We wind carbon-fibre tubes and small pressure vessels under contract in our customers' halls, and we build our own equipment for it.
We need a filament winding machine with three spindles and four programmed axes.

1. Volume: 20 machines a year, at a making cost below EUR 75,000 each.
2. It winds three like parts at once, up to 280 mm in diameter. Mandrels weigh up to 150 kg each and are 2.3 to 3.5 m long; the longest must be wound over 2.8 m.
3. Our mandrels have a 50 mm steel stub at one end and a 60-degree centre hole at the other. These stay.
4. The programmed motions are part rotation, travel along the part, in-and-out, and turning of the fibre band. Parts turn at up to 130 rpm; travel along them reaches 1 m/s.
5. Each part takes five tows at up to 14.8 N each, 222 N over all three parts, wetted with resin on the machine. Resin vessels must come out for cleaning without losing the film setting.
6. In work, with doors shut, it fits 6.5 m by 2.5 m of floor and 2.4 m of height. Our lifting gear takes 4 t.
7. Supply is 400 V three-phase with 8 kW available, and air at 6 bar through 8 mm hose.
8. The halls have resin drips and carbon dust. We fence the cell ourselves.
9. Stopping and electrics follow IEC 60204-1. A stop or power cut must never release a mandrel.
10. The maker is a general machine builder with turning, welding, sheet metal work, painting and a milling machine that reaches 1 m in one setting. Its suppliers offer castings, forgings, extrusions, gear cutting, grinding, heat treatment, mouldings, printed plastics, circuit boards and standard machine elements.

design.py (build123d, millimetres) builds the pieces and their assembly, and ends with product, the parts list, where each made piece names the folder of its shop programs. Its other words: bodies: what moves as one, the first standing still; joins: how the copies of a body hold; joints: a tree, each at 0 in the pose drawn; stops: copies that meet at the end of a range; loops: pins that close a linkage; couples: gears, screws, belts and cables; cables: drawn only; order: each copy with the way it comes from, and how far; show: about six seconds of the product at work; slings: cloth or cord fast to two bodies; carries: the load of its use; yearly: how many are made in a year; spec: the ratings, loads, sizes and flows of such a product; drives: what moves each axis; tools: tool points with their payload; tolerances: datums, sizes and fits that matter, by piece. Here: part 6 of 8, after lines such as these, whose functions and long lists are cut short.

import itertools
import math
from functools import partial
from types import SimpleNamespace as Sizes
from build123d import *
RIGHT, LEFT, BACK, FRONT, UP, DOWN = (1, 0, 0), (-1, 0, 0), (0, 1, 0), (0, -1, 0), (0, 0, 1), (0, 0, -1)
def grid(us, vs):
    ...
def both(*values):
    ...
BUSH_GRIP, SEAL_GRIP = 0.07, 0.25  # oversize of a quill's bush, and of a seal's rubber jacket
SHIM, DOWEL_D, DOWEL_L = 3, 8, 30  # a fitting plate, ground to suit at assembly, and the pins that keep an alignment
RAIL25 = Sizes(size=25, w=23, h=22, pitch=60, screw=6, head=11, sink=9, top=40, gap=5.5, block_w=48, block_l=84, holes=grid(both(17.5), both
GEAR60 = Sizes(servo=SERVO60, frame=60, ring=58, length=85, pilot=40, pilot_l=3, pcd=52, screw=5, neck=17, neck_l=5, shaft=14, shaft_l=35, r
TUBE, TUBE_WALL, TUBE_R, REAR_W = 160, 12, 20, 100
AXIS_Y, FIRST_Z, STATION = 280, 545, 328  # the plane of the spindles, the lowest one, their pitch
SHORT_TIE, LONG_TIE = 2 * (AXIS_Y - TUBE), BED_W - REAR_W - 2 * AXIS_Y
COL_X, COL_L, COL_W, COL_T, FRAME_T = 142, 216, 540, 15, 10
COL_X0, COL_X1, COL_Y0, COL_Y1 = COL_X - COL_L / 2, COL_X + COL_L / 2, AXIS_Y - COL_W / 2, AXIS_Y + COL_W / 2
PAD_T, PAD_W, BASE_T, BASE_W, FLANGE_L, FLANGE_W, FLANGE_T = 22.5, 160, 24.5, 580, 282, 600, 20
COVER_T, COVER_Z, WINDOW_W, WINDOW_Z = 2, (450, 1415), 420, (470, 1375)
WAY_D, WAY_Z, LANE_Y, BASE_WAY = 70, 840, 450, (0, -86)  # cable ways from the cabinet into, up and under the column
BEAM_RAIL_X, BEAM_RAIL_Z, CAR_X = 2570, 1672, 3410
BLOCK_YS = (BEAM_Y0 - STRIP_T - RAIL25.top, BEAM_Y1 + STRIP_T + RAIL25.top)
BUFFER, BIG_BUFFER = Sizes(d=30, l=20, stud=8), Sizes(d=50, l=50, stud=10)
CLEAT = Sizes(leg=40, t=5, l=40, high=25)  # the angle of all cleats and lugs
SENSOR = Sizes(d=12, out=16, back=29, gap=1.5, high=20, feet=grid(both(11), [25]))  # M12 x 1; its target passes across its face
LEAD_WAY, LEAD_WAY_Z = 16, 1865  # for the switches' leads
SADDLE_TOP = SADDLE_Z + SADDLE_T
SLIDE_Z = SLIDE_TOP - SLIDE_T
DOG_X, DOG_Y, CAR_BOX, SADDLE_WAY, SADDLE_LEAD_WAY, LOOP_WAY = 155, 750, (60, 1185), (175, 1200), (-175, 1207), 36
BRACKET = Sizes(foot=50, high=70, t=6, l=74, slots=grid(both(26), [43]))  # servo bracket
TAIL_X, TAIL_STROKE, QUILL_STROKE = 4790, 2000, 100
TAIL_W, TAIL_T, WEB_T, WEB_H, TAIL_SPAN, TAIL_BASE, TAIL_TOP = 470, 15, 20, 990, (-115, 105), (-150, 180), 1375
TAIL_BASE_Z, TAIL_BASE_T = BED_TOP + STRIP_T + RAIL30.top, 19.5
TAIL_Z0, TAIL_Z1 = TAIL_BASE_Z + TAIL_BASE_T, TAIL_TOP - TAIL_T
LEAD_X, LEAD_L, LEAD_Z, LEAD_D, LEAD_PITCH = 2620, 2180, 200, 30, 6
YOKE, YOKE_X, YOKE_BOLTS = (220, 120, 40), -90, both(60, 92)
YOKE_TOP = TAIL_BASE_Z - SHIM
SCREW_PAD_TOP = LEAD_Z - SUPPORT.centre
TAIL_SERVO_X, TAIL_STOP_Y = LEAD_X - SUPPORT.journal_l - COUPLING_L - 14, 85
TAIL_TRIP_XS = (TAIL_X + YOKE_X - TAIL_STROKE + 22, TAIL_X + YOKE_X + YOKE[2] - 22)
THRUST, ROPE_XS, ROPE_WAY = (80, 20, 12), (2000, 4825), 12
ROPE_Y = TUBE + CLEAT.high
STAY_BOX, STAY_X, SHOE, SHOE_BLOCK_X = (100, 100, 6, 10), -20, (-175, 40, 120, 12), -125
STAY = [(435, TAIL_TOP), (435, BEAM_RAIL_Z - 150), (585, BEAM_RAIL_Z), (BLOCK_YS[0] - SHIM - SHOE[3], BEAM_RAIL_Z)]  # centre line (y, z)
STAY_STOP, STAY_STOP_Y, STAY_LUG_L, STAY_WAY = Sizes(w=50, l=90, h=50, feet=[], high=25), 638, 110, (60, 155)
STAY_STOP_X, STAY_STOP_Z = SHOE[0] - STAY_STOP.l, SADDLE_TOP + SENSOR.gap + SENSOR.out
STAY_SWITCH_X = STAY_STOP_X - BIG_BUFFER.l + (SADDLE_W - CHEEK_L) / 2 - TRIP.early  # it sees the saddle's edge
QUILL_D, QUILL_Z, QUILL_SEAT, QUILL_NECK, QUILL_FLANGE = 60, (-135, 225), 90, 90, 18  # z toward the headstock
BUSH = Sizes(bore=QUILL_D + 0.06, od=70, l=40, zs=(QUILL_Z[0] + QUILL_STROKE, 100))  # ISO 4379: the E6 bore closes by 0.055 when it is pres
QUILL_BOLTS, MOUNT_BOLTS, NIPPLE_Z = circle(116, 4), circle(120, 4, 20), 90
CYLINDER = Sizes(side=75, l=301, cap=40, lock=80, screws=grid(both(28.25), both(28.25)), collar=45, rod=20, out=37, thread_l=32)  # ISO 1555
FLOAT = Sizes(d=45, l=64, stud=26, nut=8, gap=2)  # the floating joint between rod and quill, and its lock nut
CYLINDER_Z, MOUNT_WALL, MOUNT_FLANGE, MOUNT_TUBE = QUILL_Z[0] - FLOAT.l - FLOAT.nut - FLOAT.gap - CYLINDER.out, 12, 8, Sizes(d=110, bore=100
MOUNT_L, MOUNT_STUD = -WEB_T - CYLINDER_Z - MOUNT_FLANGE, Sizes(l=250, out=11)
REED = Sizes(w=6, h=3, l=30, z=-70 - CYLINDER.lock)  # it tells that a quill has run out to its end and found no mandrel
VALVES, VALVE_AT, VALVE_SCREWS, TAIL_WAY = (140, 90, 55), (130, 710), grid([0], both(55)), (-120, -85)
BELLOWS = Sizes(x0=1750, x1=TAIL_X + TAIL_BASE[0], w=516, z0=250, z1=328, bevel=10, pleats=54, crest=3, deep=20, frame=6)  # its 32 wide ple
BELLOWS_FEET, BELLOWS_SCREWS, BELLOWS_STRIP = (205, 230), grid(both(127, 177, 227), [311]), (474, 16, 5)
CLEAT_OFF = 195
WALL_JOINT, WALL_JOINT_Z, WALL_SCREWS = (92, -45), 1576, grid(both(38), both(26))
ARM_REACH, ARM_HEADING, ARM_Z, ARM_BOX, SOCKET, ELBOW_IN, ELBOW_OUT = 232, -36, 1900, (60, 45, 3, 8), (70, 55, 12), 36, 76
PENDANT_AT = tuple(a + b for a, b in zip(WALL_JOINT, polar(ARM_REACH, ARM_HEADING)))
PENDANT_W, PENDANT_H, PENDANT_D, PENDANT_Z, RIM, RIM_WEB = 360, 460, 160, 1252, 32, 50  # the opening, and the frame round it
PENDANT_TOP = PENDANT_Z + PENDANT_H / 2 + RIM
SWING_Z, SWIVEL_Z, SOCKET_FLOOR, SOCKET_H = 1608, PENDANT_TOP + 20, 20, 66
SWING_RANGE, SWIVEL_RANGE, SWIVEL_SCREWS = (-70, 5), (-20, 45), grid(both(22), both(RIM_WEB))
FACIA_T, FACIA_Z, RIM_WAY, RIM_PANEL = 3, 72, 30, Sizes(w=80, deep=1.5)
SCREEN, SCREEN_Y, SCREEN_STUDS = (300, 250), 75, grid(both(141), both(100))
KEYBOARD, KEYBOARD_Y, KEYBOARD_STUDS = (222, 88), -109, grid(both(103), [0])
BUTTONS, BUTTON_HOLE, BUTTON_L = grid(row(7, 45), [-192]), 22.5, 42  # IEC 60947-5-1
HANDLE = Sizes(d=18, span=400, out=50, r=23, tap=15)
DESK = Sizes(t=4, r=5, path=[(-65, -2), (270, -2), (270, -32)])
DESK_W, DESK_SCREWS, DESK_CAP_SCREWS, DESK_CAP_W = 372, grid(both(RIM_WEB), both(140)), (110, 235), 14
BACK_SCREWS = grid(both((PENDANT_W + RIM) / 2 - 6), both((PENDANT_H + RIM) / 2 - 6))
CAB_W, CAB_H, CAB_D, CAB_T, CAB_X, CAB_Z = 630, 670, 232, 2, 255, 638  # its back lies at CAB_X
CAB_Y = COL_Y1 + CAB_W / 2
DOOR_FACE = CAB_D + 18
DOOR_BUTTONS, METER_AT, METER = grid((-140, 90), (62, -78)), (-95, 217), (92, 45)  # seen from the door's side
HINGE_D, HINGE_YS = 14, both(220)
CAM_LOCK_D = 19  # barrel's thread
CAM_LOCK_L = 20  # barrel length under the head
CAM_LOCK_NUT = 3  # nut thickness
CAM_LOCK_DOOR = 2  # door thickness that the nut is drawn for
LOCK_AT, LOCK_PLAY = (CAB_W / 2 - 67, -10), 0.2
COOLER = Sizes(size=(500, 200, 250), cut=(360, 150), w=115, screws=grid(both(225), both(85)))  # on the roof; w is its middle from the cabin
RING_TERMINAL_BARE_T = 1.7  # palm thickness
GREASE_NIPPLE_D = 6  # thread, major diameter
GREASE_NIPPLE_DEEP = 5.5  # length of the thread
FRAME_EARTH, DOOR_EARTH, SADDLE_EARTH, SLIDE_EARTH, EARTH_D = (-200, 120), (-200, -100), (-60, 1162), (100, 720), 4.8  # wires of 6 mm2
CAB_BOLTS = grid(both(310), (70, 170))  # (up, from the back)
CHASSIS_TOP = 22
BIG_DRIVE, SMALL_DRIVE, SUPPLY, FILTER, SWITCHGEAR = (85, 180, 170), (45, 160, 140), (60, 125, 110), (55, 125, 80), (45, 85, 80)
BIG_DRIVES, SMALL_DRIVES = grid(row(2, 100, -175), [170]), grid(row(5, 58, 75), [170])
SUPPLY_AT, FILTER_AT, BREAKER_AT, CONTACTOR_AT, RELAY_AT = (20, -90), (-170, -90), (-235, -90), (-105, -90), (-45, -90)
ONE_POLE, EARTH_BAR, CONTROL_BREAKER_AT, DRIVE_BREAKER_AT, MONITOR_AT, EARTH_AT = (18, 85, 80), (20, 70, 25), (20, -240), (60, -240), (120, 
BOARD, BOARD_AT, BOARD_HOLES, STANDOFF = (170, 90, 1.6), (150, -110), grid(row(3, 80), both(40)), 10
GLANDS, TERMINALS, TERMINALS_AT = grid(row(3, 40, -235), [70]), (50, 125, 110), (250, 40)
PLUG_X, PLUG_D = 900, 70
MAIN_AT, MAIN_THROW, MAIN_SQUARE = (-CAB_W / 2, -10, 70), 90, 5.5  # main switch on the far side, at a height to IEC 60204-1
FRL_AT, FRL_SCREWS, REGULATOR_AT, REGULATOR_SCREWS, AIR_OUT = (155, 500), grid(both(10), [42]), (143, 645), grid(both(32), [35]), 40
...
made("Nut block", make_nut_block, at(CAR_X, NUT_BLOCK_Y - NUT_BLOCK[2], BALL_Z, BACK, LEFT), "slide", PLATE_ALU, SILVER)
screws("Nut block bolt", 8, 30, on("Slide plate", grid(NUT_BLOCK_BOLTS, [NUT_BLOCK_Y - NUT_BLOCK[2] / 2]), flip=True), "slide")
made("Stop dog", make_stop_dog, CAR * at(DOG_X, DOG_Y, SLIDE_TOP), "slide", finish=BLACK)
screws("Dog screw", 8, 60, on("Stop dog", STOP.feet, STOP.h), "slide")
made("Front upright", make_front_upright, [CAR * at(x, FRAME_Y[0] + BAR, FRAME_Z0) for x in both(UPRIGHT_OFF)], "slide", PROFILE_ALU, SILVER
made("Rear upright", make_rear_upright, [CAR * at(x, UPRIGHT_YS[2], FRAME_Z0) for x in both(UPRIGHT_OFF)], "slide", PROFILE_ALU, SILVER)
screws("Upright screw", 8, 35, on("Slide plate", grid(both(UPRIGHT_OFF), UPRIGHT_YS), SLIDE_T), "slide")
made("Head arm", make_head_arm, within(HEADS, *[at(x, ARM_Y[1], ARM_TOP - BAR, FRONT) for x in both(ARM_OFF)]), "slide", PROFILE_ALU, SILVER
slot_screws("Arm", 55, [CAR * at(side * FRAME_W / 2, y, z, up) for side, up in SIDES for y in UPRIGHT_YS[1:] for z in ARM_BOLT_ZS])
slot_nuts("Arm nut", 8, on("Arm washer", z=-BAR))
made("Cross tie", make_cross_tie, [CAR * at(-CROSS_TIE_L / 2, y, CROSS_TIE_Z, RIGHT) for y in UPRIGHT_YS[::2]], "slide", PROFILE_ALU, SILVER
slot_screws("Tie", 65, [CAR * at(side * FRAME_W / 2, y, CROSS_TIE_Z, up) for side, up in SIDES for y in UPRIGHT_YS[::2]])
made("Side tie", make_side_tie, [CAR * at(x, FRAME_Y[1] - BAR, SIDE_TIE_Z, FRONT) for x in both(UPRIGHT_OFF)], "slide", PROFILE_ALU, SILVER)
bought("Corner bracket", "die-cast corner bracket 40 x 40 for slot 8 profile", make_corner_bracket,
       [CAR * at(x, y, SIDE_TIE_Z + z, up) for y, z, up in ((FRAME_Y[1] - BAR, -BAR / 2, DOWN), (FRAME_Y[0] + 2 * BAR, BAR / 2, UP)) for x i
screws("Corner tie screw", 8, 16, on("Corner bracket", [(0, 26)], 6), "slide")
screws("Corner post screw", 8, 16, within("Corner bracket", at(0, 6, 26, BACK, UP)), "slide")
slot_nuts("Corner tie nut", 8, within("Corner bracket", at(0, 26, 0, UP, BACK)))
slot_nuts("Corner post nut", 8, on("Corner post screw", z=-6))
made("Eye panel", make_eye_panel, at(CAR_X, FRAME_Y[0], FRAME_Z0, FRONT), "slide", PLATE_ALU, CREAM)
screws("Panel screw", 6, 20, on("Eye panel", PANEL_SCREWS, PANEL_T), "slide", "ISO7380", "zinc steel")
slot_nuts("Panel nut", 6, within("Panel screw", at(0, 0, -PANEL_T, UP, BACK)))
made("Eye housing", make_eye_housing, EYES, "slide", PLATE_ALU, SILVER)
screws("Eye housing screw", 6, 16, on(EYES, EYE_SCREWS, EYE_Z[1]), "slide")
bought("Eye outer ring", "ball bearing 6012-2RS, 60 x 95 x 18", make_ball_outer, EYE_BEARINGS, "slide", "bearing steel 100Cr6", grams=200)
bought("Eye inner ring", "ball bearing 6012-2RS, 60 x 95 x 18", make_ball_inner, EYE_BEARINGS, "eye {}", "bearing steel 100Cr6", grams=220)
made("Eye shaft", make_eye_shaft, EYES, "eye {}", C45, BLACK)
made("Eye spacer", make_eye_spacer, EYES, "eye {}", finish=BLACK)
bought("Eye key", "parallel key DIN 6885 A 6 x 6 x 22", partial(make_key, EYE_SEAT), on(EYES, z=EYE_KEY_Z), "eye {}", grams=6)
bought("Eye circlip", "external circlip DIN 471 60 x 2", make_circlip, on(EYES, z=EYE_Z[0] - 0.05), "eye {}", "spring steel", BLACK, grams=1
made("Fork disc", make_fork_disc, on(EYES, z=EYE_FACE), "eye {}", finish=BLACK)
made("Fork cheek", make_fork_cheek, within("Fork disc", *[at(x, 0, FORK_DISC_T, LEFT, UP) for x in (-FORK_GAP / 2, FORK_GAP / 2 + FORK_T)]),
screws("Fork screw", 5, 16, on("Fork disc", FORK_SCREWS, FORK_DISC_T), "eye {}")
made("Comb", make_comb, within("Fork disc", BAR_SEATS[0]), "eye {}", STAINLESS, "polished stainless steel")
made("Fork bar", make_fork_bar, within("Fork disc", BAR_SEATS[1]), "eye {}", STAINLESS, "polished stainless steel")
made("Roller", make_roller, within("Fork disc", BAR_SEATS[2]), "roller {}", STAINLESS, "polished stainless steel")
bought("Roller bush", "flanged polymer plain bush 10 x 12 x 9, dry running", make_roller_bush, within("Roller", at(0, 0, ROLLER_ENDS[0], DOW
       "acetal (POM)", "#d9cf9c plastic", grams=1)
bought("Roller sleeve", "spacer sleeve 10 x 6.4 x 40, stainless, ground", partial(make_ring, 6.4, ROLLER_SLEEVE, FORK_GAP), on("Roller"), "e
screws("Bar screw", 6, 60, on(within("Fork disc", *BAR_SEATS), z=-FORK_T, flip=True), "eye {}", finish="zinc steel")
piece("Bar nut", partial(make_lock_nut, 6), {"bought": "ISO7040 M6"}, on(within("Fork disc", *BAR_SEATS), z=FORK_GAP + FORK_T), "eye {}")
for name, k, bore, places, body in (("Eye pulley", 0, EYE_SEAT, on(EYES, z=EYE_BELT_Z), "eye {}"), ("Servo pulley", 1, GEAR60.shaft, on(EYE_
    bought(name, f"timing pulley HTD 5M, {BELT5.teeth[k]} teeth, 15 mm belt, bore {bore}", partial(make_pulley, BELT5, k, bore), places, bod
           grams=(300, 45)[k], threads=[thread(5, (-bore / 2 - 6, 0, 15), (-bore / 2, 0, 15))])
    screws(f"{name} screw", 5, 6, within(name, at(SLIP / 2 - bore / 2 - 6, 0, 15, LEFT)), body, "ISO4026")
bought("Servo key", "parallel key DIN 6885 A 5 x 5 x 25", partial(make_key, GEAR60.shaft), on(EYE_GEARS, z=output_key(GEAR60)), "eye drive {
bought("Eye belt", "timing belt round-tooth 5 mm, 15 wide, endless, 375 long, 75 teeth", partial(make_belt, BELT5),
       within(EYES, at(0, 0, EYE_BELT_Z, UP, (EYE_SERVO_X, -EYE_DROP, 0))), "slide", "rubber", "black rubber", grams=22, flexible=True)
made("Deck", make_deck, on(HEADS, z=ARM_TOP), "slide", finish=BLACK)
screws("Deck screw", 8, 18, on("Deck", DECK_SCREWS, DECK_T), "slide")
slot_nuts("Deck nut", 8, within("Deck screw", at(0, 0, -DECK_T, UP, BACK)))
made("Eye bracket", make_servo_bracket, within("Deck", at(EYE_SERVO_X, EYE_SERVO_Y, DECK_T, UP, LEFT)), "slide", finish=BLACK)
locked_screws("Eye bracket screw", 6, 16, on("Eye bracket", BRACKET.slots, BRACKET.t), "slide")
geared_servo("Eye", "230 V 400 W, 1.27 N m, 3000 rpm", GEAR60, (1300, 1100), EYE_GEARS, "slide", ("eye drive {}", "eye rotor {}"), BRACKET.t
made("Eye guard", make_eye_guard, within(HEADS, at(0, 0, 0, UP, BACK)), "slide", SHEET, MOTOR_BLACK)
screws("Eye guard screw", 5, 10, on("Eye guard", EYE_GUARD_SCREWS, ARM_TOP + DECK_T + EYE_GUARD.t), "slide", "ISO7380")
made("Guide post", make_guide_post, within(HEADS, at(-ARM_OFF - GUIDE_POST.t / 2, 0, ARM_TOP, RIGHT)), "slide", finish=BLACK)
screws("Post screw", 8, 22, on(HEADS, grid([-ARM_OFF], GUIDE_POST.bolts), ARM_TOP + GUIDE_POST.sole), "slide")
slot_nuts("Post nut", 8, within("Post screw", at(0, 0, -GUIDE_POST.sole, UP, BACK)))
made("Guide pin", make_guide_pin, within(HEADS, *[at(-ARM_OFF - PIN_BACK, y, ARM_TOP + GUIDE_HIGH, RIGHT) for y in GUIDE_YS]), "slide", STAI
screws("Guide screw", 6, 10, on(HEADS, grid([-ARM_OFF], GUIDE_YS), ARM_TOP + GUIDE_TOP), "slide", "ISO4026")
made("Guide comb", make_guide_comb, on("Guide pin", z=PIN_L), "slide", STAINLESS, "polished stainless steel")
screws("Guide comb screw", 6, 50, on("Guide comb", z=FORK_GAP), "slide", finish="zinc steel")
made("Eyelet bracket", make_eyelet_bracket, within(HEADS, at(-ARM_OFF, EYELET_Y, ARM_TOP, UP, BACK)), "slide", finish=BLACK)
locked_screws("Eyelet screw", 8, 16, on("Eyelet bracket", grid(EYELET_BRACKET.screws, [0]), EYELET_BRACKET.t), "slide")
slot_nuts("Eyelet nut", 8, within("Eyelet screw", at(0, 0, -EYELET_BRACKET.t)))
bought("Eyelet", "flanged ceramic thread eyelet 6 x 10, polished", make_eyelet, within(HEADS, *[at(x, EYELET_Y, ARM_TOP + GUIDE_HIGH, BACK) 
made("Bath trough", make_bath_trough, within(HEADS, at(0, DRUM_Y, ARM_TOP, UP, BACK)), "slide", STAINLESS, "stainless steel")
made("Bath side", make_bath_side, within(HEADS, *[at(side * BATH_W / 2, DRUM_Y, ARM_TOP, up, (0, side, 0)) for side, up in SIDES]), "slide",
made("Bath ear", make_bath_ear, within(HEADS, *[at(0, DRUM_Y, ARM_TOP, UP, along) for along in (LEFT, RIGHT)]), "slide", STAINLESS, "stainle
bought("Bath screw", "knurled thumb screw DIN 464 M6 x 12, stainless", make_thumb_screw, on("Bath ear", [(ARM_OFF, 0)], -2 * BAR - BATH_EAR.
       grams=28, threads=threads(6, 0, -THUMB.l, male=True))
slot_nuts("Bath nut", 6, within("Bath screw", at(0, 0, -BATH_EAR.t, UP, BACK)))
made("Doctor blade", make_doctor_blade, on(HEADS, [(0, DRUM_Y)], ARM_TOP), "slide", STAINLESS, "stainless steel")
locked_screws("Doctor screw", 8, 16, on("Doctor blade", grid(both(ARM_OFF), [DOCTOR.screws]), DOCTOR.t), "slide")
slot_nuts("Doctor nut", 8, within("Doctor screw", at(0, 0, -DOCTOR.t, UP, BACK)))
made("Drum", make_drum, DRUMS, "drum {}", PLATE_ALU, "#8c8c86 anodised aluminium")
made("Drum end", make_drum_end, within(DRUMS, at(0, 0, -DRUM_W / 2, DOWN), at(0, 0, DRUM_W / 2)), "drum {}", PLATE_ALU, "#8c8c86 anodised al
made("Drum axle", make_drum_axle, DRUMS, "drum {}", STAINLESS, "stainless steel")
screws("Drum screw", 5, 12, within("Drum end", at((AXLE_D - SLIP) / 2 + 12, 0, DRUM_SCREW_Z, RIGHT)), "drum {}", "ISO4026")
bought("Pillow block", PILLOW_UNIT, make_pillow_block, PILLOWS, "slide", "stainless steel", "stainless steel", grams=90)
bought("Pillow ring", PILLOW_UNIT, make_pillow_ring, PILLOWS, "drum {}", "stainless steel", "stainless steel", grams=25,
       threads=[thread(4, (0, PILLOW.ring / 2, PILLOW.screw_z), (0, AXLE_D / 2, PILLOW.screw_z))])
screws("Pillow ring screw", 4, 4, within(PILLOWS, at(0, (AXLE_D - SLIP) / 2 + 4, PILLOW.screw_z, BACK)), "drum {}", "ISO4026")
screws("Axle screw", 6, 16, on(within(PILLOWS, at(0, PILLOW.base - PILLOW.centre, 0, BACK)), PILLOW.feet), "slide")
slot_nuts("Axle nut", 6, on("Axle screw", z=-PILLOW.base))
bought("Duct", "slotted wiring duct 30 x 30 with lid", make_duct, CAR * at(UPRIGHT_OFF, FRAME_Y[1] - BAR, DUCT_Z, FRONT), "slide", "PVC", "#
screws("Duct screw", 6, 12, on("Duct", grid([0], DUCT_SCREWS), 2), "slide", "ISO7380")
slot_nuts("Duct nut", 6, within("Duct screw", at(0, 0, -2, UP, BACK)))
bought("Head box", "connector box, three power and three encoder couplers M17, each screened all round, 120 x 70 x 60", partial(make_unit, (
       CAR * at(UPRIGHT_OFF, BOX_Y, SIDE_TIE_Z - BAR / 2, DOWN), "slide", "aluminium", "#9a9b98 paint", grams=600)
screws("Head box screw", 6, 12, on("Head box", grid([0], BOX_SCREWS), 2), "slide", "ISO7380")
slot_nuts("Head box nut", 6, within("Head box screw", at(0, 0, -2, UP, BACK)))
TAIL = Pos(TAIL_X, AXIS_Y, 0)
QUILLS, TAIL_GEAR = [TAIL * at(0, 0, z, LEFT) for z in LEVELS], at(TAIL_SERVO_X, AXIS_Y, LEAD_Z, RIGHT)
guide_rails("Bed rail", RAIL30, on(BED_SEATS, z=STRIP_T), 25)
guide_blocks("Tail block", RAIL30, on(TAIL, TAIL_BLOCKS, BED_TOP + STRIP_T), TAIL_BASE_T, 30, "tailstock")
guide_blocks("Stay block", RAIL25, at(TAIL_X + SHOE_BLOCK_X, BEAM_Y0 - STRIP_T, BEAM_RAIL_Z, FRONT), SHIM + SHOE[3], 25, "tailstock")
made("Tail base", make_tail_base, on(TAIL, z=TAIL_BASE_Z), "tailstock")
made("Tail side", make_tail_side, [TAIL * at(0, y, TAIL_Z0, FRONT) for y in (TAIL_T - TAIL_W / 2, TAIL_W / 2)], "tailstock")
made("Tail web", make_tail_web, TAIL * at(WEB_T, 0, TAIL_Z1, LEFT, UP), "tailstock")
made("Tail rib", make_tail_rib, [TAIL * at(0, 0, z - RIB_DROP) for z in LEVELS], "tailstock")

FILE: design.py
made("Tail top", make_tail_top, on(TAIL, z=TAIL_Z1), "tailstock")
made("Tail cleat", make_bellows_cleat, [TAIL * at(TAIL_BASE[0], y, TAIL_Z0, UP, FRONT) for y in both(CLEAT_OFF)], "tailstock")
for name, maker, place in zip(("Stay leg", "Stay knee", "Stay arm"), (make_stay_leg, make_stay_knee, make_stay_arm), crank_places(TAIL_X + STAY_X, STAY)):
    made(name, maker, place, "tailstock")
made("Stay shoe", make_stay_shoe, at(TAIL_X, BLOCK_YS[0] - SHIM, BEAM_RAIL_Z, FRONT), "tailstock")
made("Stay shim", make_stay_shim, on("Stay block", z=RAIL25.top), "tailstock", finish=BLACK)
made("Stay stop", make_stay_stop, at(TAIL_X + STAY_STOP_X, STAY_STOP_Y, STAY_STOP_Z, UP, FRONT), "tailstock")
buffers("Stay", STAY_STOP, BIG_BUFFER, "tailstock")
made("Stay switch lug", make_stay_switch_lug, at(TAIL_X + STAY_SWITCH_X, STAY_STOP_Y - STAY_STOP.w / 2, STAY_STOP_Z, FRONT), "tailstock")
limit_switches("Stay", "Stay switch lug", "tailstock")
grommets("Stay grommet", LEAD_WAY, TAIL_T, on("Tail top", [STAY_WAY], TAIL_T), "tailstock")
made("Nut yoke", make_nut_yoke, TAIL * at(YOKE_X + YOKE[2], 0, LEAD_Z, LEFT), "tailstock", finish=BLACK)
made("Yoke shim", make_yoke_shim, TAIL * at(YOKE_X + YOKE[2] / 2, 0, YOKE_TOP), "tailstock", finish=BLACK)
screws("Yoke bolt", 10, 40, on("Tail base", grid([YOKE_X + YOKE[2] / 2], YOKE_BOLTS), TAIL_BASE_T), "tailstock")
feed_screw("Lead", "trapezoidal lead screw and bronze nut Tr30 x 6, thread 2180 long", LEAD_D, LEAD_L, LEAD_PITCH, at(LEAD_X, AXIS_Y, LEAD_Z, RIGHT), TAIL_X + YOKE_X - LEAD_X, GEAR60.shaft,
           ("frame", "lead screw", "tailstock"))
made("Tail bracket", make_servo_bracket, at(TAIL_SERVO_X, AXIS_Y, SCREW_PAD_TOP, UP, FRONT), finish=BLACK)
screws("Tail bracket screw", 6, 16, on("Tail bracket", BRACKET.slots, BRACKET.t))
geared_servo("Tail", "230 V 400 W, 1.27 N m, 3000 rpm", GEAR60, (1300, 1100), TAIL_GEAR, "frame", ("lead screw", "tail rotor"), BRACKET.t, 16)
end_stops("Tail", within(at(0, AXIS_Y, SCREW_PAD_TOP), *TAIL_STOPS))
made("Bed switch lug", make_switch_lug, [at(x, TUBE + SHORT_TIE, YOKE_TOP - YOKE[1] - SENSOR.gap - SENSOR.out, FRONT, LEFT) for x in TAIL_TRIP_XS])
limit_switches("Tail", "Bed switch lug")
made("Thrust block", make_thrust_block, at(LEAD_X, AXIS_Y, SCREW_PAD_TOP, UP, FRONT))
made("Rope cleat", make_bellows_cleat, [at(x, TUBE, LEAD_Z, BACK, along) for x, along in zip(ROPE_XS, (UP, DOWN))])
bought("Guide rope", "steel wire rope 3 with swaged M6 studs", make_guide_rope, at(ROPE_XS[0], ROPE_Y, LEAD_Z, RIGHT), material="stainless steel", grams=130,
       threads=[thread(6, (0, 0, end + 10 * out), (0, 0, end - 20 * out), male=True) for end, out in ((0, -1), (ROPE_XS[1] - ROPE_XS[0], 1))])
piece("Rope nut", partial(make_lock_nut, 6), {"bought": "ISO7040 M6"}, within("Rope cleat", at(0, 0, CLEAT.high, FRONT)), "frame")
grommets("Tail grommet", LOOP_WAY, TAIL_BASE_T, on("Tail base", [TAIL_WAY], TAIL_BASE_T), "tailstock")
made("Quill housing", make_quill_housing, QUILLS, "tailstock", C45, BLACK)
screws("Quill bolt", 8, 35, on(QUILLS, QUILL_BOLTS, QUILL_FLANGE), "tailstock", finish="zinc steel")
bought("Quill bush", "plain bronze bush ISO 4379 60 x 70 x 40", partial(make_ring, BUSH.bore, BUSH.od + BUSH_GRIP, BUSH.l), within(QUILLS, *[Pos(0, 0, z) for z in BUSH.zs]), "tailstock",
       "phosphor bronze", "bronze", grams=360)
bought("Quill wiper", "rod wiper seal 60 x 70 x 8, NBR on a steel ring", partial(make_lip_seal, QUILL_D, BUSH.od, 8), on(QUILLS, z=BUSH.zs[1] + BUSH.l), "tailstock", "rubber NBR", "black rubber", grams=12)
bought("Grease nipple", "grease nipple M6, DIN 71412 A, straight", make_grease_nipple_nipple, within(QUILLS, at(QUILL_NECK / 2, 0, NIPPLE_Z, RIGHT)), "tailstock", "zinc steel", "zinc steel",
       grams=3.1, threads=threads(GREASE_NIPPLE_D, -GREASE_NIPPLE_DEEP, 0, male=True))
made("Quill", make_quill, QUILLS, "quill {}", ALLOY, BRIGHT)
made("Cylinder mount", make_cylinder_mount, on(QUILLS, z=CYLINDER_Z), "tailstock", PLATE_ALU, SILVER)
made("Mount tube", make_mount_tube, on("Cylinder mount", z=MOUNT_FLANGE), "tailstock", PLATE_ALU, SILVER)
piece("Mount stud", make_mount_stud, {"bought": f"ROD M8x{MOUNT_STUD.l}"}, on("Cylinder mount", MOUNT_BOLTS, -MOUNT_STUD.out, True), "tailstock")
piece("Mount nut", partial(make_lock_nut, 8), {"bought": "ISO7040 M8"}, on("Cylinder mount", MOUNT_BOLTS, flip=True), "tailstock")
AIR_CYLINDER, LIVE_CENTRE = "double-acting pneumatic cylinder with throttles, bore 63, stroke 100, 1870 N at 6 bar, with spring-shut rod lock 2000 N, opened by air from 3 bar", "live centre, Morse 4, 60 degrees"
bought("Cylinder", AIR_CYLINDER, make_cylinder_body, on(QUILLS, z=CYLINDER_Z), "tailstock", "aluminium", SILVER, grams=2900, threads=threads(8, 0, -16, CYLINDER.screws))
bought("Cylinder rod", AIR_CYLINDER, make_cylinder_rod, on("Cylinder"), "quill {}", "chromed steel C45", "chrome", grams=870,
       threads=threads(16, CYLINDER.out, CYLINDER.out + CYLINDER.thread_l, male=True, pitch=1.5))
screws("Cylinder screw", 8, 25, on("Cylinder", CYLINDER.screws, MOUNT_WALL), "tailstock")

bought("Floating joint", "floating joint for piston rod M16 x 1.5, 2 mm and 5 degrees of float", make_floating_joint, on(QUILLS, z=QUILL_Z[0]), "quill {}", finish="zinc steel", grams=450,
       threads=threads(16, 0, FLOAT.stud, male=True, pitch=1.5) + threads(16, -FLOAT.l, FLOAT.stud - FLOAT.l, pitch=1.5))
bought("Rod nut", "thin hexagon nut M16 x 1.5", make_rod_nut, on("Floating joint", z=-FLOAT.l, flip=True), "quill {}", finish="zinc steel", grams=20, threads=threads(16, 0, FLOAT.nut, pitch=1.5))
bought("Cylinder switch", "magnetic cylinder sensor with slot clamp, 24 V, normally closed", make_cylinder_switch, on("Cylinder", [(0, 2 - CYLINDER.side / 2)], REED.z), "tailstock", "PA6", "black plastic", grams=5)
bought("Centre body", LIVE_CENTRE, make_centre_body, on(QUILLS, z=QUILL_Z[1]), "quill {}", grams=1700)
bought("Centre point", LIVE_CENTRE, make_centre_point, on("Centre body"), "centre {}", finish=BLACK, grams=800)
bought("Valve island", "valve manifold, three 5/3 exhaust-centre double solenoid valves 24 V 2 W with hand override, each with twin pilot check valves and a pressure switch, three 3/2 spring-return valves for rod locks, and four sensor sockets",
       partial(make_unit, VALVES, 5, VALVE_SCREWS[1][1], 3), TAIL * at(WEB_T, *VALVE_AT, RIGHT), "tailstock", "aluminium", SILVER, grams=1500)
screws("Valve screw", 5, 12, on("Valve island", VALVE_SCREWS, 2), "tailstock")
made("Bed bellows frame", make_bed_bellows_frame, at(BELLOWS.x0, AXIS_Y, 0, RIGHT), finish=MOTOR_BLACK)
made("Tail bellows frame", make_tail_bellows_frame, at(BELLOWS.x1 - BELLOWS.frame, AXIS_Y, 0, RIGHT), "tailstock", finish=MOTOR_BLACK)
bought("Bellows", "pleated way bellows 516 x 78, coated fabric on PVC stiffeners, 380 to 2900 long", make_bellows, at(BELLOWS.x0 + BELLOWS.frame, AXIS_Y, 0), material="fabric", finish="#232427 fabric", grams=5500)
made("Bellows strip", make_bellows_strip, on("Bed bellows frame", z=BELLOWS.frame + BELLOWS.crest), finish=BLACK)
screws("Bellows strip screw", 5, 16, on("Bed bellows frame", BELLOWS_SCREWS, flip=True), standard="ISO7380", finish="zinc steel")
screws("Bellows screw", 6, 12, within(on("Bed cleat") + on("Tail cleat"), at(0, CLEAT.t, CLEAT.high, BACK)), ["frame", "tailstock"], finish="zinc steel")

# ---------------------------------------------------------------- pendant
ARM = Pos(*WALL_JOINT) * Rot(0, 0, ARM_HEADING)
PENDANT = at(*PENDANT_AT, PENDANT_Z, FRONT)
FACIA, DESK_AT = PENDANT * Pos(0, 0, FACIA_Z + FACIA_T), at(*PENDANT_AT, PENDANT_Z - PENDANT_H / 2 - RIM, UP, FRONT)
WALL_UNIT, SWIVEL_UNIT, ELBOW_UNIT = "support arm wall joint 60 x 45, with friction brake", "support arm swivel coupling 60 x 45, with friction brake", "support arm elbow 60 x 45, with cap"
bought("Wall joint", WALL_UNIT, make_wall_joint, at(*WALL_JOINT, SWING_Z), "frame", "aluminium", WHITE, grams=700)
bought("Wall socket", WALL_UNIT, make_swivel_socket, on(ARM, z=SWING_Z), "arm", "aluminium", WHITE, grams=350)
bought("Wall joint cap", WALL_UNIT, make_joint_cap, on("Wall joint", z=2 * (WALL_JOINT_Z - SWING_Z), flip=True), "frame", "ABS", "black plastic", grams=15)
screws("Wall joint screw", 6, 20, on(at(WALL_JOINT[0], COL_Y0 - 10, WALL_JOINT_Z, FRONT), WALL_SCREWS))
made("Arm riser", make_arm_riser, on(ARM, z=SWING_Z + SOCKET_FLOOR), "arm", PROFILE_ALU, WHITE)
made("Arm boom", make_arm_boom, ARM * at(ELBOW_IN, 0, ARM_Z, RIGHT, UP), "arm", PROFILE_ALU, WHITE)
made("Arm drop", make_arm_drop, ARM * at(ARM_REACH, 0, SWIVEL_Z + SOCKET_FLOOR), "arm", PROFILE_ALU, WHITE)
bought("Elbow", ELBOW_UNIT, make_elbow, within(ARM, at(0, 0, ARM_Z), at(ARM_REACH, 0, ARM_Z, UP, LEFT)), "arm", "aluminium", WHITE, grams=600,
       threads=[*socket_threads(ELBOW_MOUTHS), thread(4, ELBOW_FACE.position, (ELBOW_FACE * Pos(0, 0, -9)).position)])
bought("Elbow cap", "cover cap for support arm elbow", make_elbow_cap, within("Elbow", ELBOW_FACE), "arm", "ABS", "#3a3d44 plastic", grams=14)
screws("Elbow cap screw", 4, 12, on("Elbow cap", z=4), "arm", "ISO10642")
bought("Swivel socket", SWIVEL_UNIT, make_swivel_socket, ARM * at(ARM_REACH, 0, SWIVEL_Z), "arm", "aluminium", WHITE, grams=350)
bought("Swivel foot", SWIVEL_UNIT, make_swivel_foot, at(*PENDANT_AT, SWIVEL_Z), "pendant", "aluminium", WHITE, grams=220)
bought("Brake lever", SWIVEL_UNIT, make_brake_lever, within("Swivel foot", at(-36, 0, -8, LEFT, FRONT)), "pendant", "PA6", "black plastic", grams=5)

for name in ("Wall socket", "Swivel socket"):
    PARTS[name].entry["threads"] = socket_threads(at(0, 0, SOCKET_H))
MOUTHS = on(on("Wall socket") + on("Swivel socket"), z=SOCKET_H) + within("Elbow", *ELBOW_MOUTHS)
screws("Arm set screw", 5, 5, within(MOUTHS, SOCKET_SCREWS[0]), "arm", "ISO4026", "zinc steel")
screws("Arm pin screw", 5, 8, within(MOUTHS, SOCKET_SCREWS[1]), "arm", "ISO4026", "zinc steel")
screws("Swivel screw", 6, 16, on("Swivel foot", SWIVEL_SCREWS, PENDANT_TOP - SWIVEL_Z + 5), "pendant")
made("Top rim", make_top_rim, PENDANT * at(-PENDANT_W / 2, PENDANT_H / 2, 0, RIGHT, BACK), "pendant", PROFILE_ALU, WHITE)
grommets("Rim grommet", RIM_WAY, 4, at(*PENDANT_AT, PENDANT_TOP), "pendant")
made("Bottom rim", make_bottom_rim, PENDANT * at(PENDANT_W / 2, -PENDANT_H / 2, 0, LEFT, FRONT), "pendant", PROFILE_ALU, WHITE)
made("Side rim", make_side_rim, within(PENDANT, at(-PENDANT_W / 2, -PENDANT_H / 2, 0, BACK, LEFT), at(PENDANT_W / 2, PENDANT_H / 2, 0, FRONT, RIGHT)), "pendant", PROFILE_ALU, WHITE)
made("Rim corner", make_rim_corner, [PENDANT * at(x * PENDANT_W / 2, y * PENDANT_H / 2, 0, UP, along) for x, y, along in ((1, 1, RIGHT), (-1, 1, BACK), (-1, -1, LEFT), (1, -1, FRONT))],
     "pendant", "PA12", "#2c3140 plastic")
screws("Rim screw", 5, 16, on(within("Rim corner", at(5, RIM / 2, 0, RIGHT), at(RIM / 2, 5, 0, BACK)), grid([0], both(RIM_WEB))), "pendant")
made("Facia", make_facia, on(PENDANT, z=FACIA_Z), "pendant", STAINLESS, "#8f8c86 brushed stainless steel")
made("Pendant back", make_pendant_back, on(PENDANT, z=-PENDANT_D / 2 - COVER_T), "pendant", SHEET, WHITE)
screws("Back screw", 4.2, 13, on("Pendant back", BACK_SCREWS, flip=True), "pendant", "TAPPING", "zinc steel")
made("Handle", make_handle, within("Side rim", at(RIM, RIM_WEB, PENDANT_H / 2, RIGHT, UP)), "pendant", finish=WHITE)
screws("Handle screw", 6, 45, on("Handle", grid(both(HANDLE.span / 2), [0]), -RIM, True), "pendant")
made("Desk", make_desk, DESK_AT, "pendant", "aluminium 5052-H32", WHITE)
screws("Desk screw", 6, 16, on("Desk", DESK_SCREWS, -DESK.t, True), "pendant")
made("Left desk cap", make_left_desk_cap, DESK_AT * at(0, -DESK_W / 2, 0, FRONT), "pendant", "PA12", "#2c3140 plastic")
made("Right desk cap", make_right_desk_cap, DESK_AT * at(0, DESK_W / 2, 0, FRONT), "pendant", "PA12", "#2c3140 plastic")
screws("Desk cap screw", 4.2, 13, on("Desk", grid(DESK_CAP_SCREWS, both(DESK_W / 2 - DESK_CAP_W / 2))), "pendant", "TAPPING", "zinc steel")
PANEL_PC = "CNC panel computer with 12.1 inch screen, 24 V 30 W"
bought("Panel computer", PANEL_PC, partial(make_panel_unit, SCREEN, SCREEN_STUDS, 55, False), on(FACIA, [(0, SCREEN_Y)]), "pendant", "aluminium", MOTOR_BLACK, grams=3000, threads=threads(4, 0, 6, SCREEN_STUDS))
bought("Screen", PANEL_PC, make_screen_glass, on("Panel computer"), "pendant", "PET", "#2f4a6b plastic", grams=160)
bought("Keyboard", "panel keyboard, stainless, 70 keys, USB", partial(make_panel_unit, KEYBOARD, KEYBOARD_STUDS, 20, True), on(FACIA, [(0, KEYBOARD_Y)]), "pendant", "stainless steel", "#cfd0d0 paint",
       grams=700, threads=threads(4, 0, 6, KEYBOARD_STUDS))
screws("Facia screw", 4, 8, on("Panel computer", SCREEN_STUDS, -FACIA_T, True) + on("Keyboard", KEYBOARD_STUDS, -FACIA_T, True), "pendant")


def panel_switches(name, places, t, body):
    """Selector switches, and at the last place a stop button."""
    bush = threads(22, 0, -16, male=True, pitch=1)
    bought(f"{name} selector", "selector switch 22 mm, 24 V", partial(make_panel_switch, "selector"), places[:-1], body, "PA6", "black plastic", grams=45, threads=bush)
    bought(f"{name} stop button", "emergency stop button 22 mm, 2 NC, 24 V", partial(make_panel_switch, "stop"), places[-1], body, "PA6", "#e8382e plastic", grams=60, threads=bush)
    bought(f"{name} ring nut", "lock nut M22 x 1", partial(make_ring, 22, 29, 5), on(places, z=-t, flip=True), body, "PA6", "black plastic", grams=3, threads=threads(22, 0, 5, pitch=1))


panel_switches("Pendant", on(FACIA, BUTTONS), FACIA_T, "pendant")

# ---------------------------------------------------------------- cabinet and air set
CABINET = at(CAB_X, CAB_Y, CAB_Z, LEFT, FRONT)
HINGE_AT = (-(CAB_W + HINGE_D) / 2, CAB_D)
made("Cabinet shell", make_cabinet_shell, CABINET, material=SHEET, finish=GREY)
made("Cabinet roof", make_cabinet_roof, CABINET * at(0, CAB_H / 2 + CAB_T, 0, FRONT), material=SHEET, finish=GREY)
made("Cabinet floor", make_cabinet_floor, CABINET * at(0, -CAB_H / 2, 0, FRONT), material=SHEET, finish=GREY)
made("Chassis", make_chassis, CABINET, material=SHEET, finish=GREY)
made("Cabinet lip", make_cabinet_lip, within(CABINET, *[at(0, 0, 0, UP, along) for along in (BACK, FRONT)]), material=SHEET, finish=GREY)
made("Cabinet door", make_cabinet_door, CABINET, "door", material=SHEET, finish=GREY)
made("Door strip", make_door_strip, on("Cabinet floor") + on("Cabinet roof"), "door", material=SHEET, finish=GREY)
bought("Door seal", "self-adhesive EPDM foam gasket 14 x 6", make_door_seal, on(CABINET, z=DOOR_FACE - CAB_T), "door", "foam", "black rubber", grams=30)
screws("Cabinet bolt", 8, 16, on(CABINET * at(CAB_W / 2 - CAB_T, 0, 0, RIGHT), CAB_BOLTS, flip=True))
HINGES = [CABINET * at(HINGE_AT[0], y, HINGE_AT[1], BACK) for y in HINGE_YS]
bought("Hinge pin", "weld-on hinge 14 x 80, pin half", partial(make_hinge_half, True), HINGES, finish=GREY, grams=58)
bought("Hinge socket", "weld-on hinge 14 x 80, socket half", partial(make_hinge_half, False), HINGES, "door", finish=GREY, grams=38)
CAM_LOCK = "cam lock 19 x 20, cam 45, 2 keys, keyed alike"
bought("Lock barrel", CAM_LOCK, make_cam_lock_barrel, on(CABINET, [LOCK_AT], DOOR_FACE), "door", "zinc die-cast", "chrome", grams=20.8,
       threads=threads(CAM_LOCK_D, 0, -CAM_LOCK_L, male=True, pitch=1))
bought("Lock plug", CAM_LOCK, make_cam_lock_plug, on("Lock barrel"), "door lock", "zinc die-cast", "zinc steel", grams=28)
bought("Lock nut", CAM_LOCK, make_cam_lock_nut, on("Lock barrel"), "door", finish="zinc steel", grams=3.2,
       threads=threads(CAM_LOCK_D, -CAM_LOCK_DOOR, -CAM_LOCK_DOOR - CAM_LOCK_NUT, pitch=1))
bought("Cooler", "closed-circuit air-to-air heat exchanger for cabinet roofs, 24 V 40 W, 20 W/K, IP54, with gasket", make_cooler, on("Cabinet roof", [(0, COOLER.w)], flip=True), finish=GREY, grams=10000,
       threads=threads(6, 0, 14, COOLER.screws))
screws("Cooler screw", 6, 12, on("Cooler", COOLER.screws, -CAB_T, True), standard="ISO7380")
piece("Earth stud", make_earth_stud, {"bought": "STUD M6x12"}, CABINET * at(*DOOR_EARTH, DOOR_FACE, DOWN, LEFT), "door")
EARTH_LUGS = [CABINET * at(CAB_W / 2 - CAB_T, *FRAME_EARTH, LEFT, FRONT), *on("Earth stud", z=CAB_T),
              CAR * at(*SADDLE_EARTH, SADDLE_TOP), CAR * at(*SLIDE_EARTH, SLIDE_Z, DOWN, BACK)]  # the fitter scrapes their seats bare
bought("Earth lug", "bare ring terminal 6 mm2, M6", make_ring_terminal_bare_lug, EARTH_LUGS, ["frame", "door", "carriage", "slide"], "copper", "tin", grams=2.1)
screws("Earth screw", 6, 16, on(EARTH_LUGS[:1] + EARTH_LUGS[2:], z=RING_TERMINAL_BARE_T), ["frame", "carriage", "slide"], finish="zinc steel")
piece("Earth nut", partial(make_lock_nut, 6), {"bought": "ISO7040 M6"}, on(EARTH_LUGS[1], z=RING_TERMINAL_BARE_T), "door")
panel_switches("Door", on(CABINET, DOOR_BUTTONS[::-1], DOOR_FACE), CAB_T, "door")
bought("Meter", "digital panel meter 96 x 48, 24 V, snap-in", make_meter, on(CABINET, [METER_AT], DOOR_FACE), "door", material="ABS", finish="black plastic", grams=120)
SWITCHBOARD = (("Large drive", "servo drive 400 V 3 kW, 9 A, 27 A peak, with braking resistor, brake output, quick-stop input and safe torque off", BIG_DRIVE, BIG_DRIVES, 2700),
               ("Small drive", "servo drive 230 V 750 W, 5 A, 15 A peak, with braking resistor, quick-stop input and safe torque off", SMALL_DRIVE, SMALL_DRIVES, 1000),
               ("Power supply", "power supply 230 V to 24 V 10 A", SUPPLY, [SUPPLY_AT], 900), ("Mains filter", "three-phase mains filter 400 V 25 A", FILTER, [FILTER_AT], 900),
               ("Terminals", "plug-in terminal block, 60 ways, 400 V 32 A", TERMINALS, [TERMINALS_AT], 400),
               ("Breaker", "circuit breaker, 3 poles, 400 V 20 A", SWITCHGEAR, [BREAKER_AT], 350), ("Drive breaker", "circuit breaker, 3 poles, 400 V 10 A", SWITCHGEAR, [DRIVE_BREAKER_AT], 350),
               ("Control breaker", "circuit breaker, 1 pole, 230 V 4 A", ONE_POLE, [CONTROL_BREAKER_AT], 120), ("Earth bar", "earth terminal block, 10 ways", EARTH_BAR, [EARTH_AT], 90),
               ("Contactor", "contactor 400 V 25 A, coil 24 V", SWITCHGEAR, [CONTACTOR_AT], 450),
               ("Safety relay", "safety relay, two channels, 24 V, with instant contacts and contacts delayed by 1.5 s", SWITCHGEAR, [RELAY_AT], 300),
               ("Standstill monitor", "safe standstill monitor relay, 24 V, for motors to 400 V", SWITCHGEAR, [MONITOR_AT], 300))
for name, sold_as, size, points, grams in SWITCHBOARD:
    bought(name, sold_as, partial(make_unit, size, 4, size[1] / 2 + 8, 3), on(CABINET, points, CHASSIS_TOP), material="PC-ABS V0", finish="#3b3e44 plastic", grams=grams)
screws("Chassis screw", 4, 8, on(CABINET, GEAR_SCREWS, CHASSIS_TOP + 2), finish="zinc steel")
made("Interface board", make_interface_board, on(CABINET, [BOARD_AT], CHASSIS_TOP + STANDOFF), material="FR4", finish="green plastic")
bought("Standoff", "hexagon standoff M3 x 10, male and female", make_standoff, on("Interface board", BOARD_HOLES, -STANDOFF), material="brass", finish="brass", grams=2,
       threads=threads(3, 0, -6, male=True) + threads(3, STANDOFF, STANDOFF - 6))
screws("Board screw", 3, 6, on("Interface board", BOARD_HOLES, BOARD[2]), finish="zinc steel")
bought("Gland", "cable gland M25 x 1.5", make_gland, on("Cabinet floor", GLANDS, CAB_T), material="PA6", finish="black plastic", grams=18, threads=threads(25, 0, -10, male=True, pitch=1.5))
bought("Gland nut", "lock nut M25 x 1.5", partial(make_ring, 25, 33, 6), on("Cabinet floor", GLANDS, flip=True), material="PA6", finish="black plastic", grams=4, threads=threads(25, 0, 6, pitch=1.5))
grommets("Column grommet", WAY_D, CAB_T + COL_T, at(COL_X, COL_Y1 + CAB_T, WAY_Z, BACK))
bought("Column seal", "flame-retardant foam plug 62 x 17, bored and slit for 21 cables", make_column_seal, on("Column grommet"), material="foam", finish="black rubber", grams=5)
grommets("Base grommet", WAY_D, BASE_T, on("Column base", [BASE_WAY], BASE_T))
MAIN_UNIT = "rotary main switch with detents, 3 poles, 400 V 32 A, one-hole mounting"
bought("Main switch", MAIN_UNIT, make_main_switch, CABINET * at(*MAIN_AT, LEFT), material="PA6 V0", finish="black plastic", grams=150,
       threads=threads(22, 0, 9, male=True, pitch=1))
bought("Main spindle", MAIN_UNIT, make_switch_spindle, on("Main switch"), "main switch", "PA6 V0", "black plastic", grams=12, threads=threads(3, 24, 16))
bought("Main bezel", "front ring M22 x 1", make_switch_bezel, on("Main switch"), material="PA6", finish="#f0c419 plastic", grams=20, threads=threads(22, 0, 10, pitch=1))
bought("Main knob", "lockable knob for 5.5 square spindle", make_switch_knob, on("Main switch"), "main switch", "PA6", "#e8382e plastic", grams=20)
screws("Knob screw", 3, 8, on("Main switch", z=26), "main switch")
bought("Mains plug", "industrial plug IEC 60309, 400 V 32 A, five poles", make_mains_plug, at(PLUG_X, CAB_Y - GLANDS[0][0], PLUG_D / 2, RIGHT), material="PA6", finish="#c0281e plastic", grams=260)


def port_threads(half):
    return [thread(G14, port.position, (port * Pos(0, 0, -10)).position, pitch=1.337) for port in air_ports(half)]


FRL, REGULATOR = (at(x, COL_Y0, z, FRONT) for x, z in (FRL_AT, REGULATOR_AT))
bought("Filter head", "air filter, regulator and lubricator G1/4, 10 bar", make_filter_head, FRL, material="aluminium", finish="#2a2428 paint", grams=600,
       threads=[*port_threads(62), *threads(G18, AIR_OUT + 26, AIR_OUT + 18, [(BOWL_XS[0], 0)], pitch=0.907),
                *[thread(42, (x, -20, AIR_OUT), (x, -14, AIR_OUT), pitch=1.5) for x in BOWL_XS]])
bought("Filter bowl", "bowl for air filter and lubricator", make_bowl, [FRL * at(x, -20, AIR_OUT, FRONT) for x in BOWL_XS], material="PC", finish="#cfc6c0 plastic", grams=50,
       threads=threads(42, 0, -5, male=True, pitch=1.5))
bought("Regulator", "air pressure regulator G1/4, 10 bar", make_regulator, REGULATOR, material="aluminium", finish="#c9c5b8 paint", grams=350,
       threads=port_threads(26) + threads(G18, AIR_OUT + 26, AIR_OUT + 18, pitch=0.907))
bought("Air elbow", "swivel push-in elbow for tube 8, thread G1/4", make_air_elbow, [FRL * air_ports(62)[1] * Rot(0, 0, 180), *within(REGULATOR, *air_ports(26))], material="PBT-GF30",
       finish="#e4e2da plastic", grams=14, threads=threads(G14, 0, -8, male=True, pitch=1.337))
bought("Gauge", "pressure gauge 40, back entry G1/8, 10 bar", make_gauge, on(FRL, [(BOWL_XS[0], 0)], AIR_OUT + 26) + on(REGULATOR, z=AIR_OUT + 26), finish=WHITE, grams=60,
       threads=threads(G18, 0, -7, male=True, pitch=0.907))
bought("Air cock", "mini ball valve G1/4 with push-in fitting 8", make_air_cock, FRL * at(-62, 0, AIR_OUT, LEFT, DOWN), material="brass", finish="nickel", grams=80,
       threads=threads(G14, 0, -9, male=True, pitch=1.337))
bought("Cock lever", "mini ball valve G1/4 with push-in fitting 8", make_cock_lever, on("Air cock"), material="PA6", finish="#1d8a78 plastic", grams=4)
screws("Air set screw", 5, 12, on(FRL, FRL_SCREWS, 2) + on(REGULATOR, REGULATOR_SCREWS, 2))


def stock_list():
    """Each piece with its uses, whose copies it numbers; a fastener that serves in several places goes by its article's name."""
    articles = {}
    for name, part in PARTS.items():
        articles.setdefault(part.article, []).append(name)
    pieces = {article if len(names) > 1 else names[0]: [PARTS[name] for name in names] for article, names in articles.items()}
    for name, uses in pieces.items():
        numbers = itertools.count(1)
        for part in uses:
            part.copies = [f"{name}-{next(numbers)}" for _ in part.places]
    return pieces


PIECES = stock_list()


def copies(name):
    shape = PIECES[name][0].maker()
    return [place * shape for part in PIECES[name] for place in part.places]


if __name__ == "__main__":
    assembly = Compound(children=[
        *copies("Bed tube"),  # Bed tube
        *copies("Rear tube"),  # Rear tube
        *copies("Short tie"),  # Short tie
        *copies("Long tie"),  # Long tie
        *copies("Short low tie"),  # Short low tie
        *copies("Long low tie"),  # Long low tie
        *copies("Bed end"),  # Bed end
        *copies("Foot"),  # Foot
        *copies("Lug sole"),  # Lug sole
        *copies("Lug cheek"),  # Lug cheek
        *copies("Column pad"),  # Column pad
        *copies("Post pad"),  # Post pad
        *copies("Bed strip"),  # Bed strip
        *copies("Drive pad"),  # Drive pad
        *copies("End pad"),  # End pad
        *copies("Motor shelf"),  # Motor shelf
        *copies("Shelf gusset"),  # Shelf gusset
        *copies("Bed cleat"),  # Bed cleat
        *copies("Column base"),  # Column base
        *copies("Column front"),  # Column front
        *copies("Column back"),  # Column back
        *copies("Spindle wall"),  # Spindle wall
        *copies("Spindle seat"),  # Spindle seat
        *copies("Cover frame"),  # Cover frame
        *copies("Column cap"),  # Column cap
        *copies("Belt cover"),  # Belt cover
        *copies("Bracket flange"),  # Bracket flange
        *copies("Bracket side"),  # Bracket side
        *copies("Bracket hood"),  # Bracket hood
        *copies("Bracket throat"),  # Bracket throat
        *copies("Beam plate"),  # Beam plate
        *copies("Column bolt"),  # Column bolt
        *copies("Ledge bolt"),  # Ledge bolt
        *copies("Dowel"),  # Dowel
        *copies("Socket head screw M10x35"),  # Socket head screw M10x35
        *copies("Cover screw"),  # Cover screw
        *copies("Socket head screw M12x35"),  # Socket head screw M12x35
        *copies("Cartridge"),  # Cartridge
        *copies("Taper cup"),  # Taper cup
        *copies("Taper cone"),  # Taper cone
        *copies("Bearing cap"),  # Bearing cap
        *copies("Spindle seal"),  # Spindle seal
        *copies("Socket head screw M6x20"),  # Socket head screw M6x20
        *copies("Drive spindle"),  # Drive spindle
        *copies("Spindle"),  # Spindle
        *copies("Seal sleeve"),  # Seal sleeve
        *copies("Spindle nut"),  # Spindle nut
        *copies("Spindle pulley"),  # Spindle pulley
        *copies("Pulley key"),  # Pulley key
        *copies("Pulley collar"),  # Pulley collar
        *copies("Collar screw"),  # Collar screw
        *copies("End washer"),  # End washer
        *copies("End screw"),  # End screw
        *copies("Spindle belt"),  # Spindle belt
        *copies("Idler stud"),  # Idler stud
        *copies("Idler sleeve"),  # Idler sleeve
        *copies("Idler wheel"),  # Idler wheel
        *copies("Idler screw"),  # Idler screw
        *copies("Backplate"),  # Backplate
        *copies("Backplate screw"),  # Backplate screw
        *copies("Chuck"),  # Chuck
        *copies("Chuck screw"),  # Chuck screw
        *copies("Stand shim"),  # Stand shim
        *copies("Stand foot"),  # Stand foot
        *copies("Stand upright"),  # Stand upright
        *copies("Stand rib"),  # Stand rib
        *copies("Stand bolt"),  # Stand bolt
        *copies("Reducer adapter"),  # Reducer adapter
        *copies("Socket head screw M8x30"),  # Socket head screw M8x30
        *copies("Spindle reducer"),  # Spindle reducer
        *copies("Spindle carrier"),  # Spindle carrier
        *copies("Spindle sun"),  # Spindle sun
        *copies("Spindle reducer screw"),  # Spindle reducer screw
        *copies("Spindle stator"),  # Spindle stator
        *copies("Spindle rotor"),  # Spindle rotor
        *copies("Socket head screw M8x25"),  # Socket head screw M8x25
        *copies("Spindle coupling"),  # Spindle coupling
        *copies("Coupling key"),  # Coupling key
        *copies("Coupling screw"),  # Coupling screw
        *copies("Coupling guard"),  # Coupling guard
        *copies("Button head screw M6x12"),  # Button head screw M6x12
        *copies("Post"),  # Post
        *copies("Post plate"),  # Post plate
        *copies("Post shim"),  # Post shim
        *copies("Post foot bolt"),  # Post foot bolt
        *copies("Beam"),  # Beam
        *copies("Beam cap"),  # Beam cap
        *copies("Beam pad"),  # Beam pad
        *copies("Beam strip"),  # Beam strip
        *copies("Rack strip"),  # Rack strip
        *copies("Carriage stop"),  # Carriage stop
        *copies("Beam switch lug"),  # Beam switch lug
        *copies("Beam rail"),  # Beam rail
        *copies("Rack"),  # Rack
        *copies("Rack screw"),  # Rack screw
        *copies("Carriage buffer"),  # Carriage buffer
        *copies("Carriage switch"),  # Carriage switch
        *copies("Chain tray"),  # Chain tray
        *copies("Trunking"),  # Trunking
        *copies("Button head screw M6x16"),  # Button head screw M6x16
        *copies("Beam grommet"),  # Beam grommet
        *copies("Beam lead grommet"),  # Beam lead grommet
        *copies("Chain foot"),  # Chain foot
        *copies("Chain link"),  # Chain link
        *copies("Chain head"),  # Chain head
        *copies("Socket head screw M6x16"),  # Socket head screw M6x16
        *copies("Chain head screw"),  # Chain head screw
        *copies("Saddle"),  # Saddle
        *copies("Front cheek"),  # Front cheek
        *copies("Rear cheek"),  # Rear cheek
        *copies("Socket head screw M8x35"),  # Socket head screw M8x35
        *copies("Carriage block"),  # Carriage block
        *copies("Carriage block screw"),  # Carriage block screw
        *copies("Skirt"),  # Skirt
        *copies("Skirt screw"),  # Skirt screw
        *copies("Drive plate"),  # Drive plate
        *copies("Drive plate bolt"),  # Drive plate bolt
        *copies("Carriage reducer"),  # Carriage reducer
        *copies("Carriage carrier"),  # Carriage carrier
        *copies("Carriage sun"),  # Carriage sun
        *copies("Carriage stator"),  # Carriage stator
        *copies("Carriage rotor"),  # Carriage rotor
        *copies("Pinion"),  # Pinion
        *copies("Pinion key"),  # Pinion key
        *copies("Pinion washer"),  # Pinion washer
        *copies("Pinion screw"),  # Pinion screw
        *copies("Pinion guard"),  # Pinion guard
        *copies("Limiter"),  # Limiter
        *copies("Mast foot"),  # Mast foot
        *copies("Mast leg"),  # Mast leg
        *copies("Mast knee"),  # Mast knee
        *copies("Mast arm"),  # Mast arm
        *copies("Cross rail"),  # Cross rail
        *copies("Socket head screw M5x16"),  # Socket head screw M5x16
        *copies("Cross block"),  # Cross block
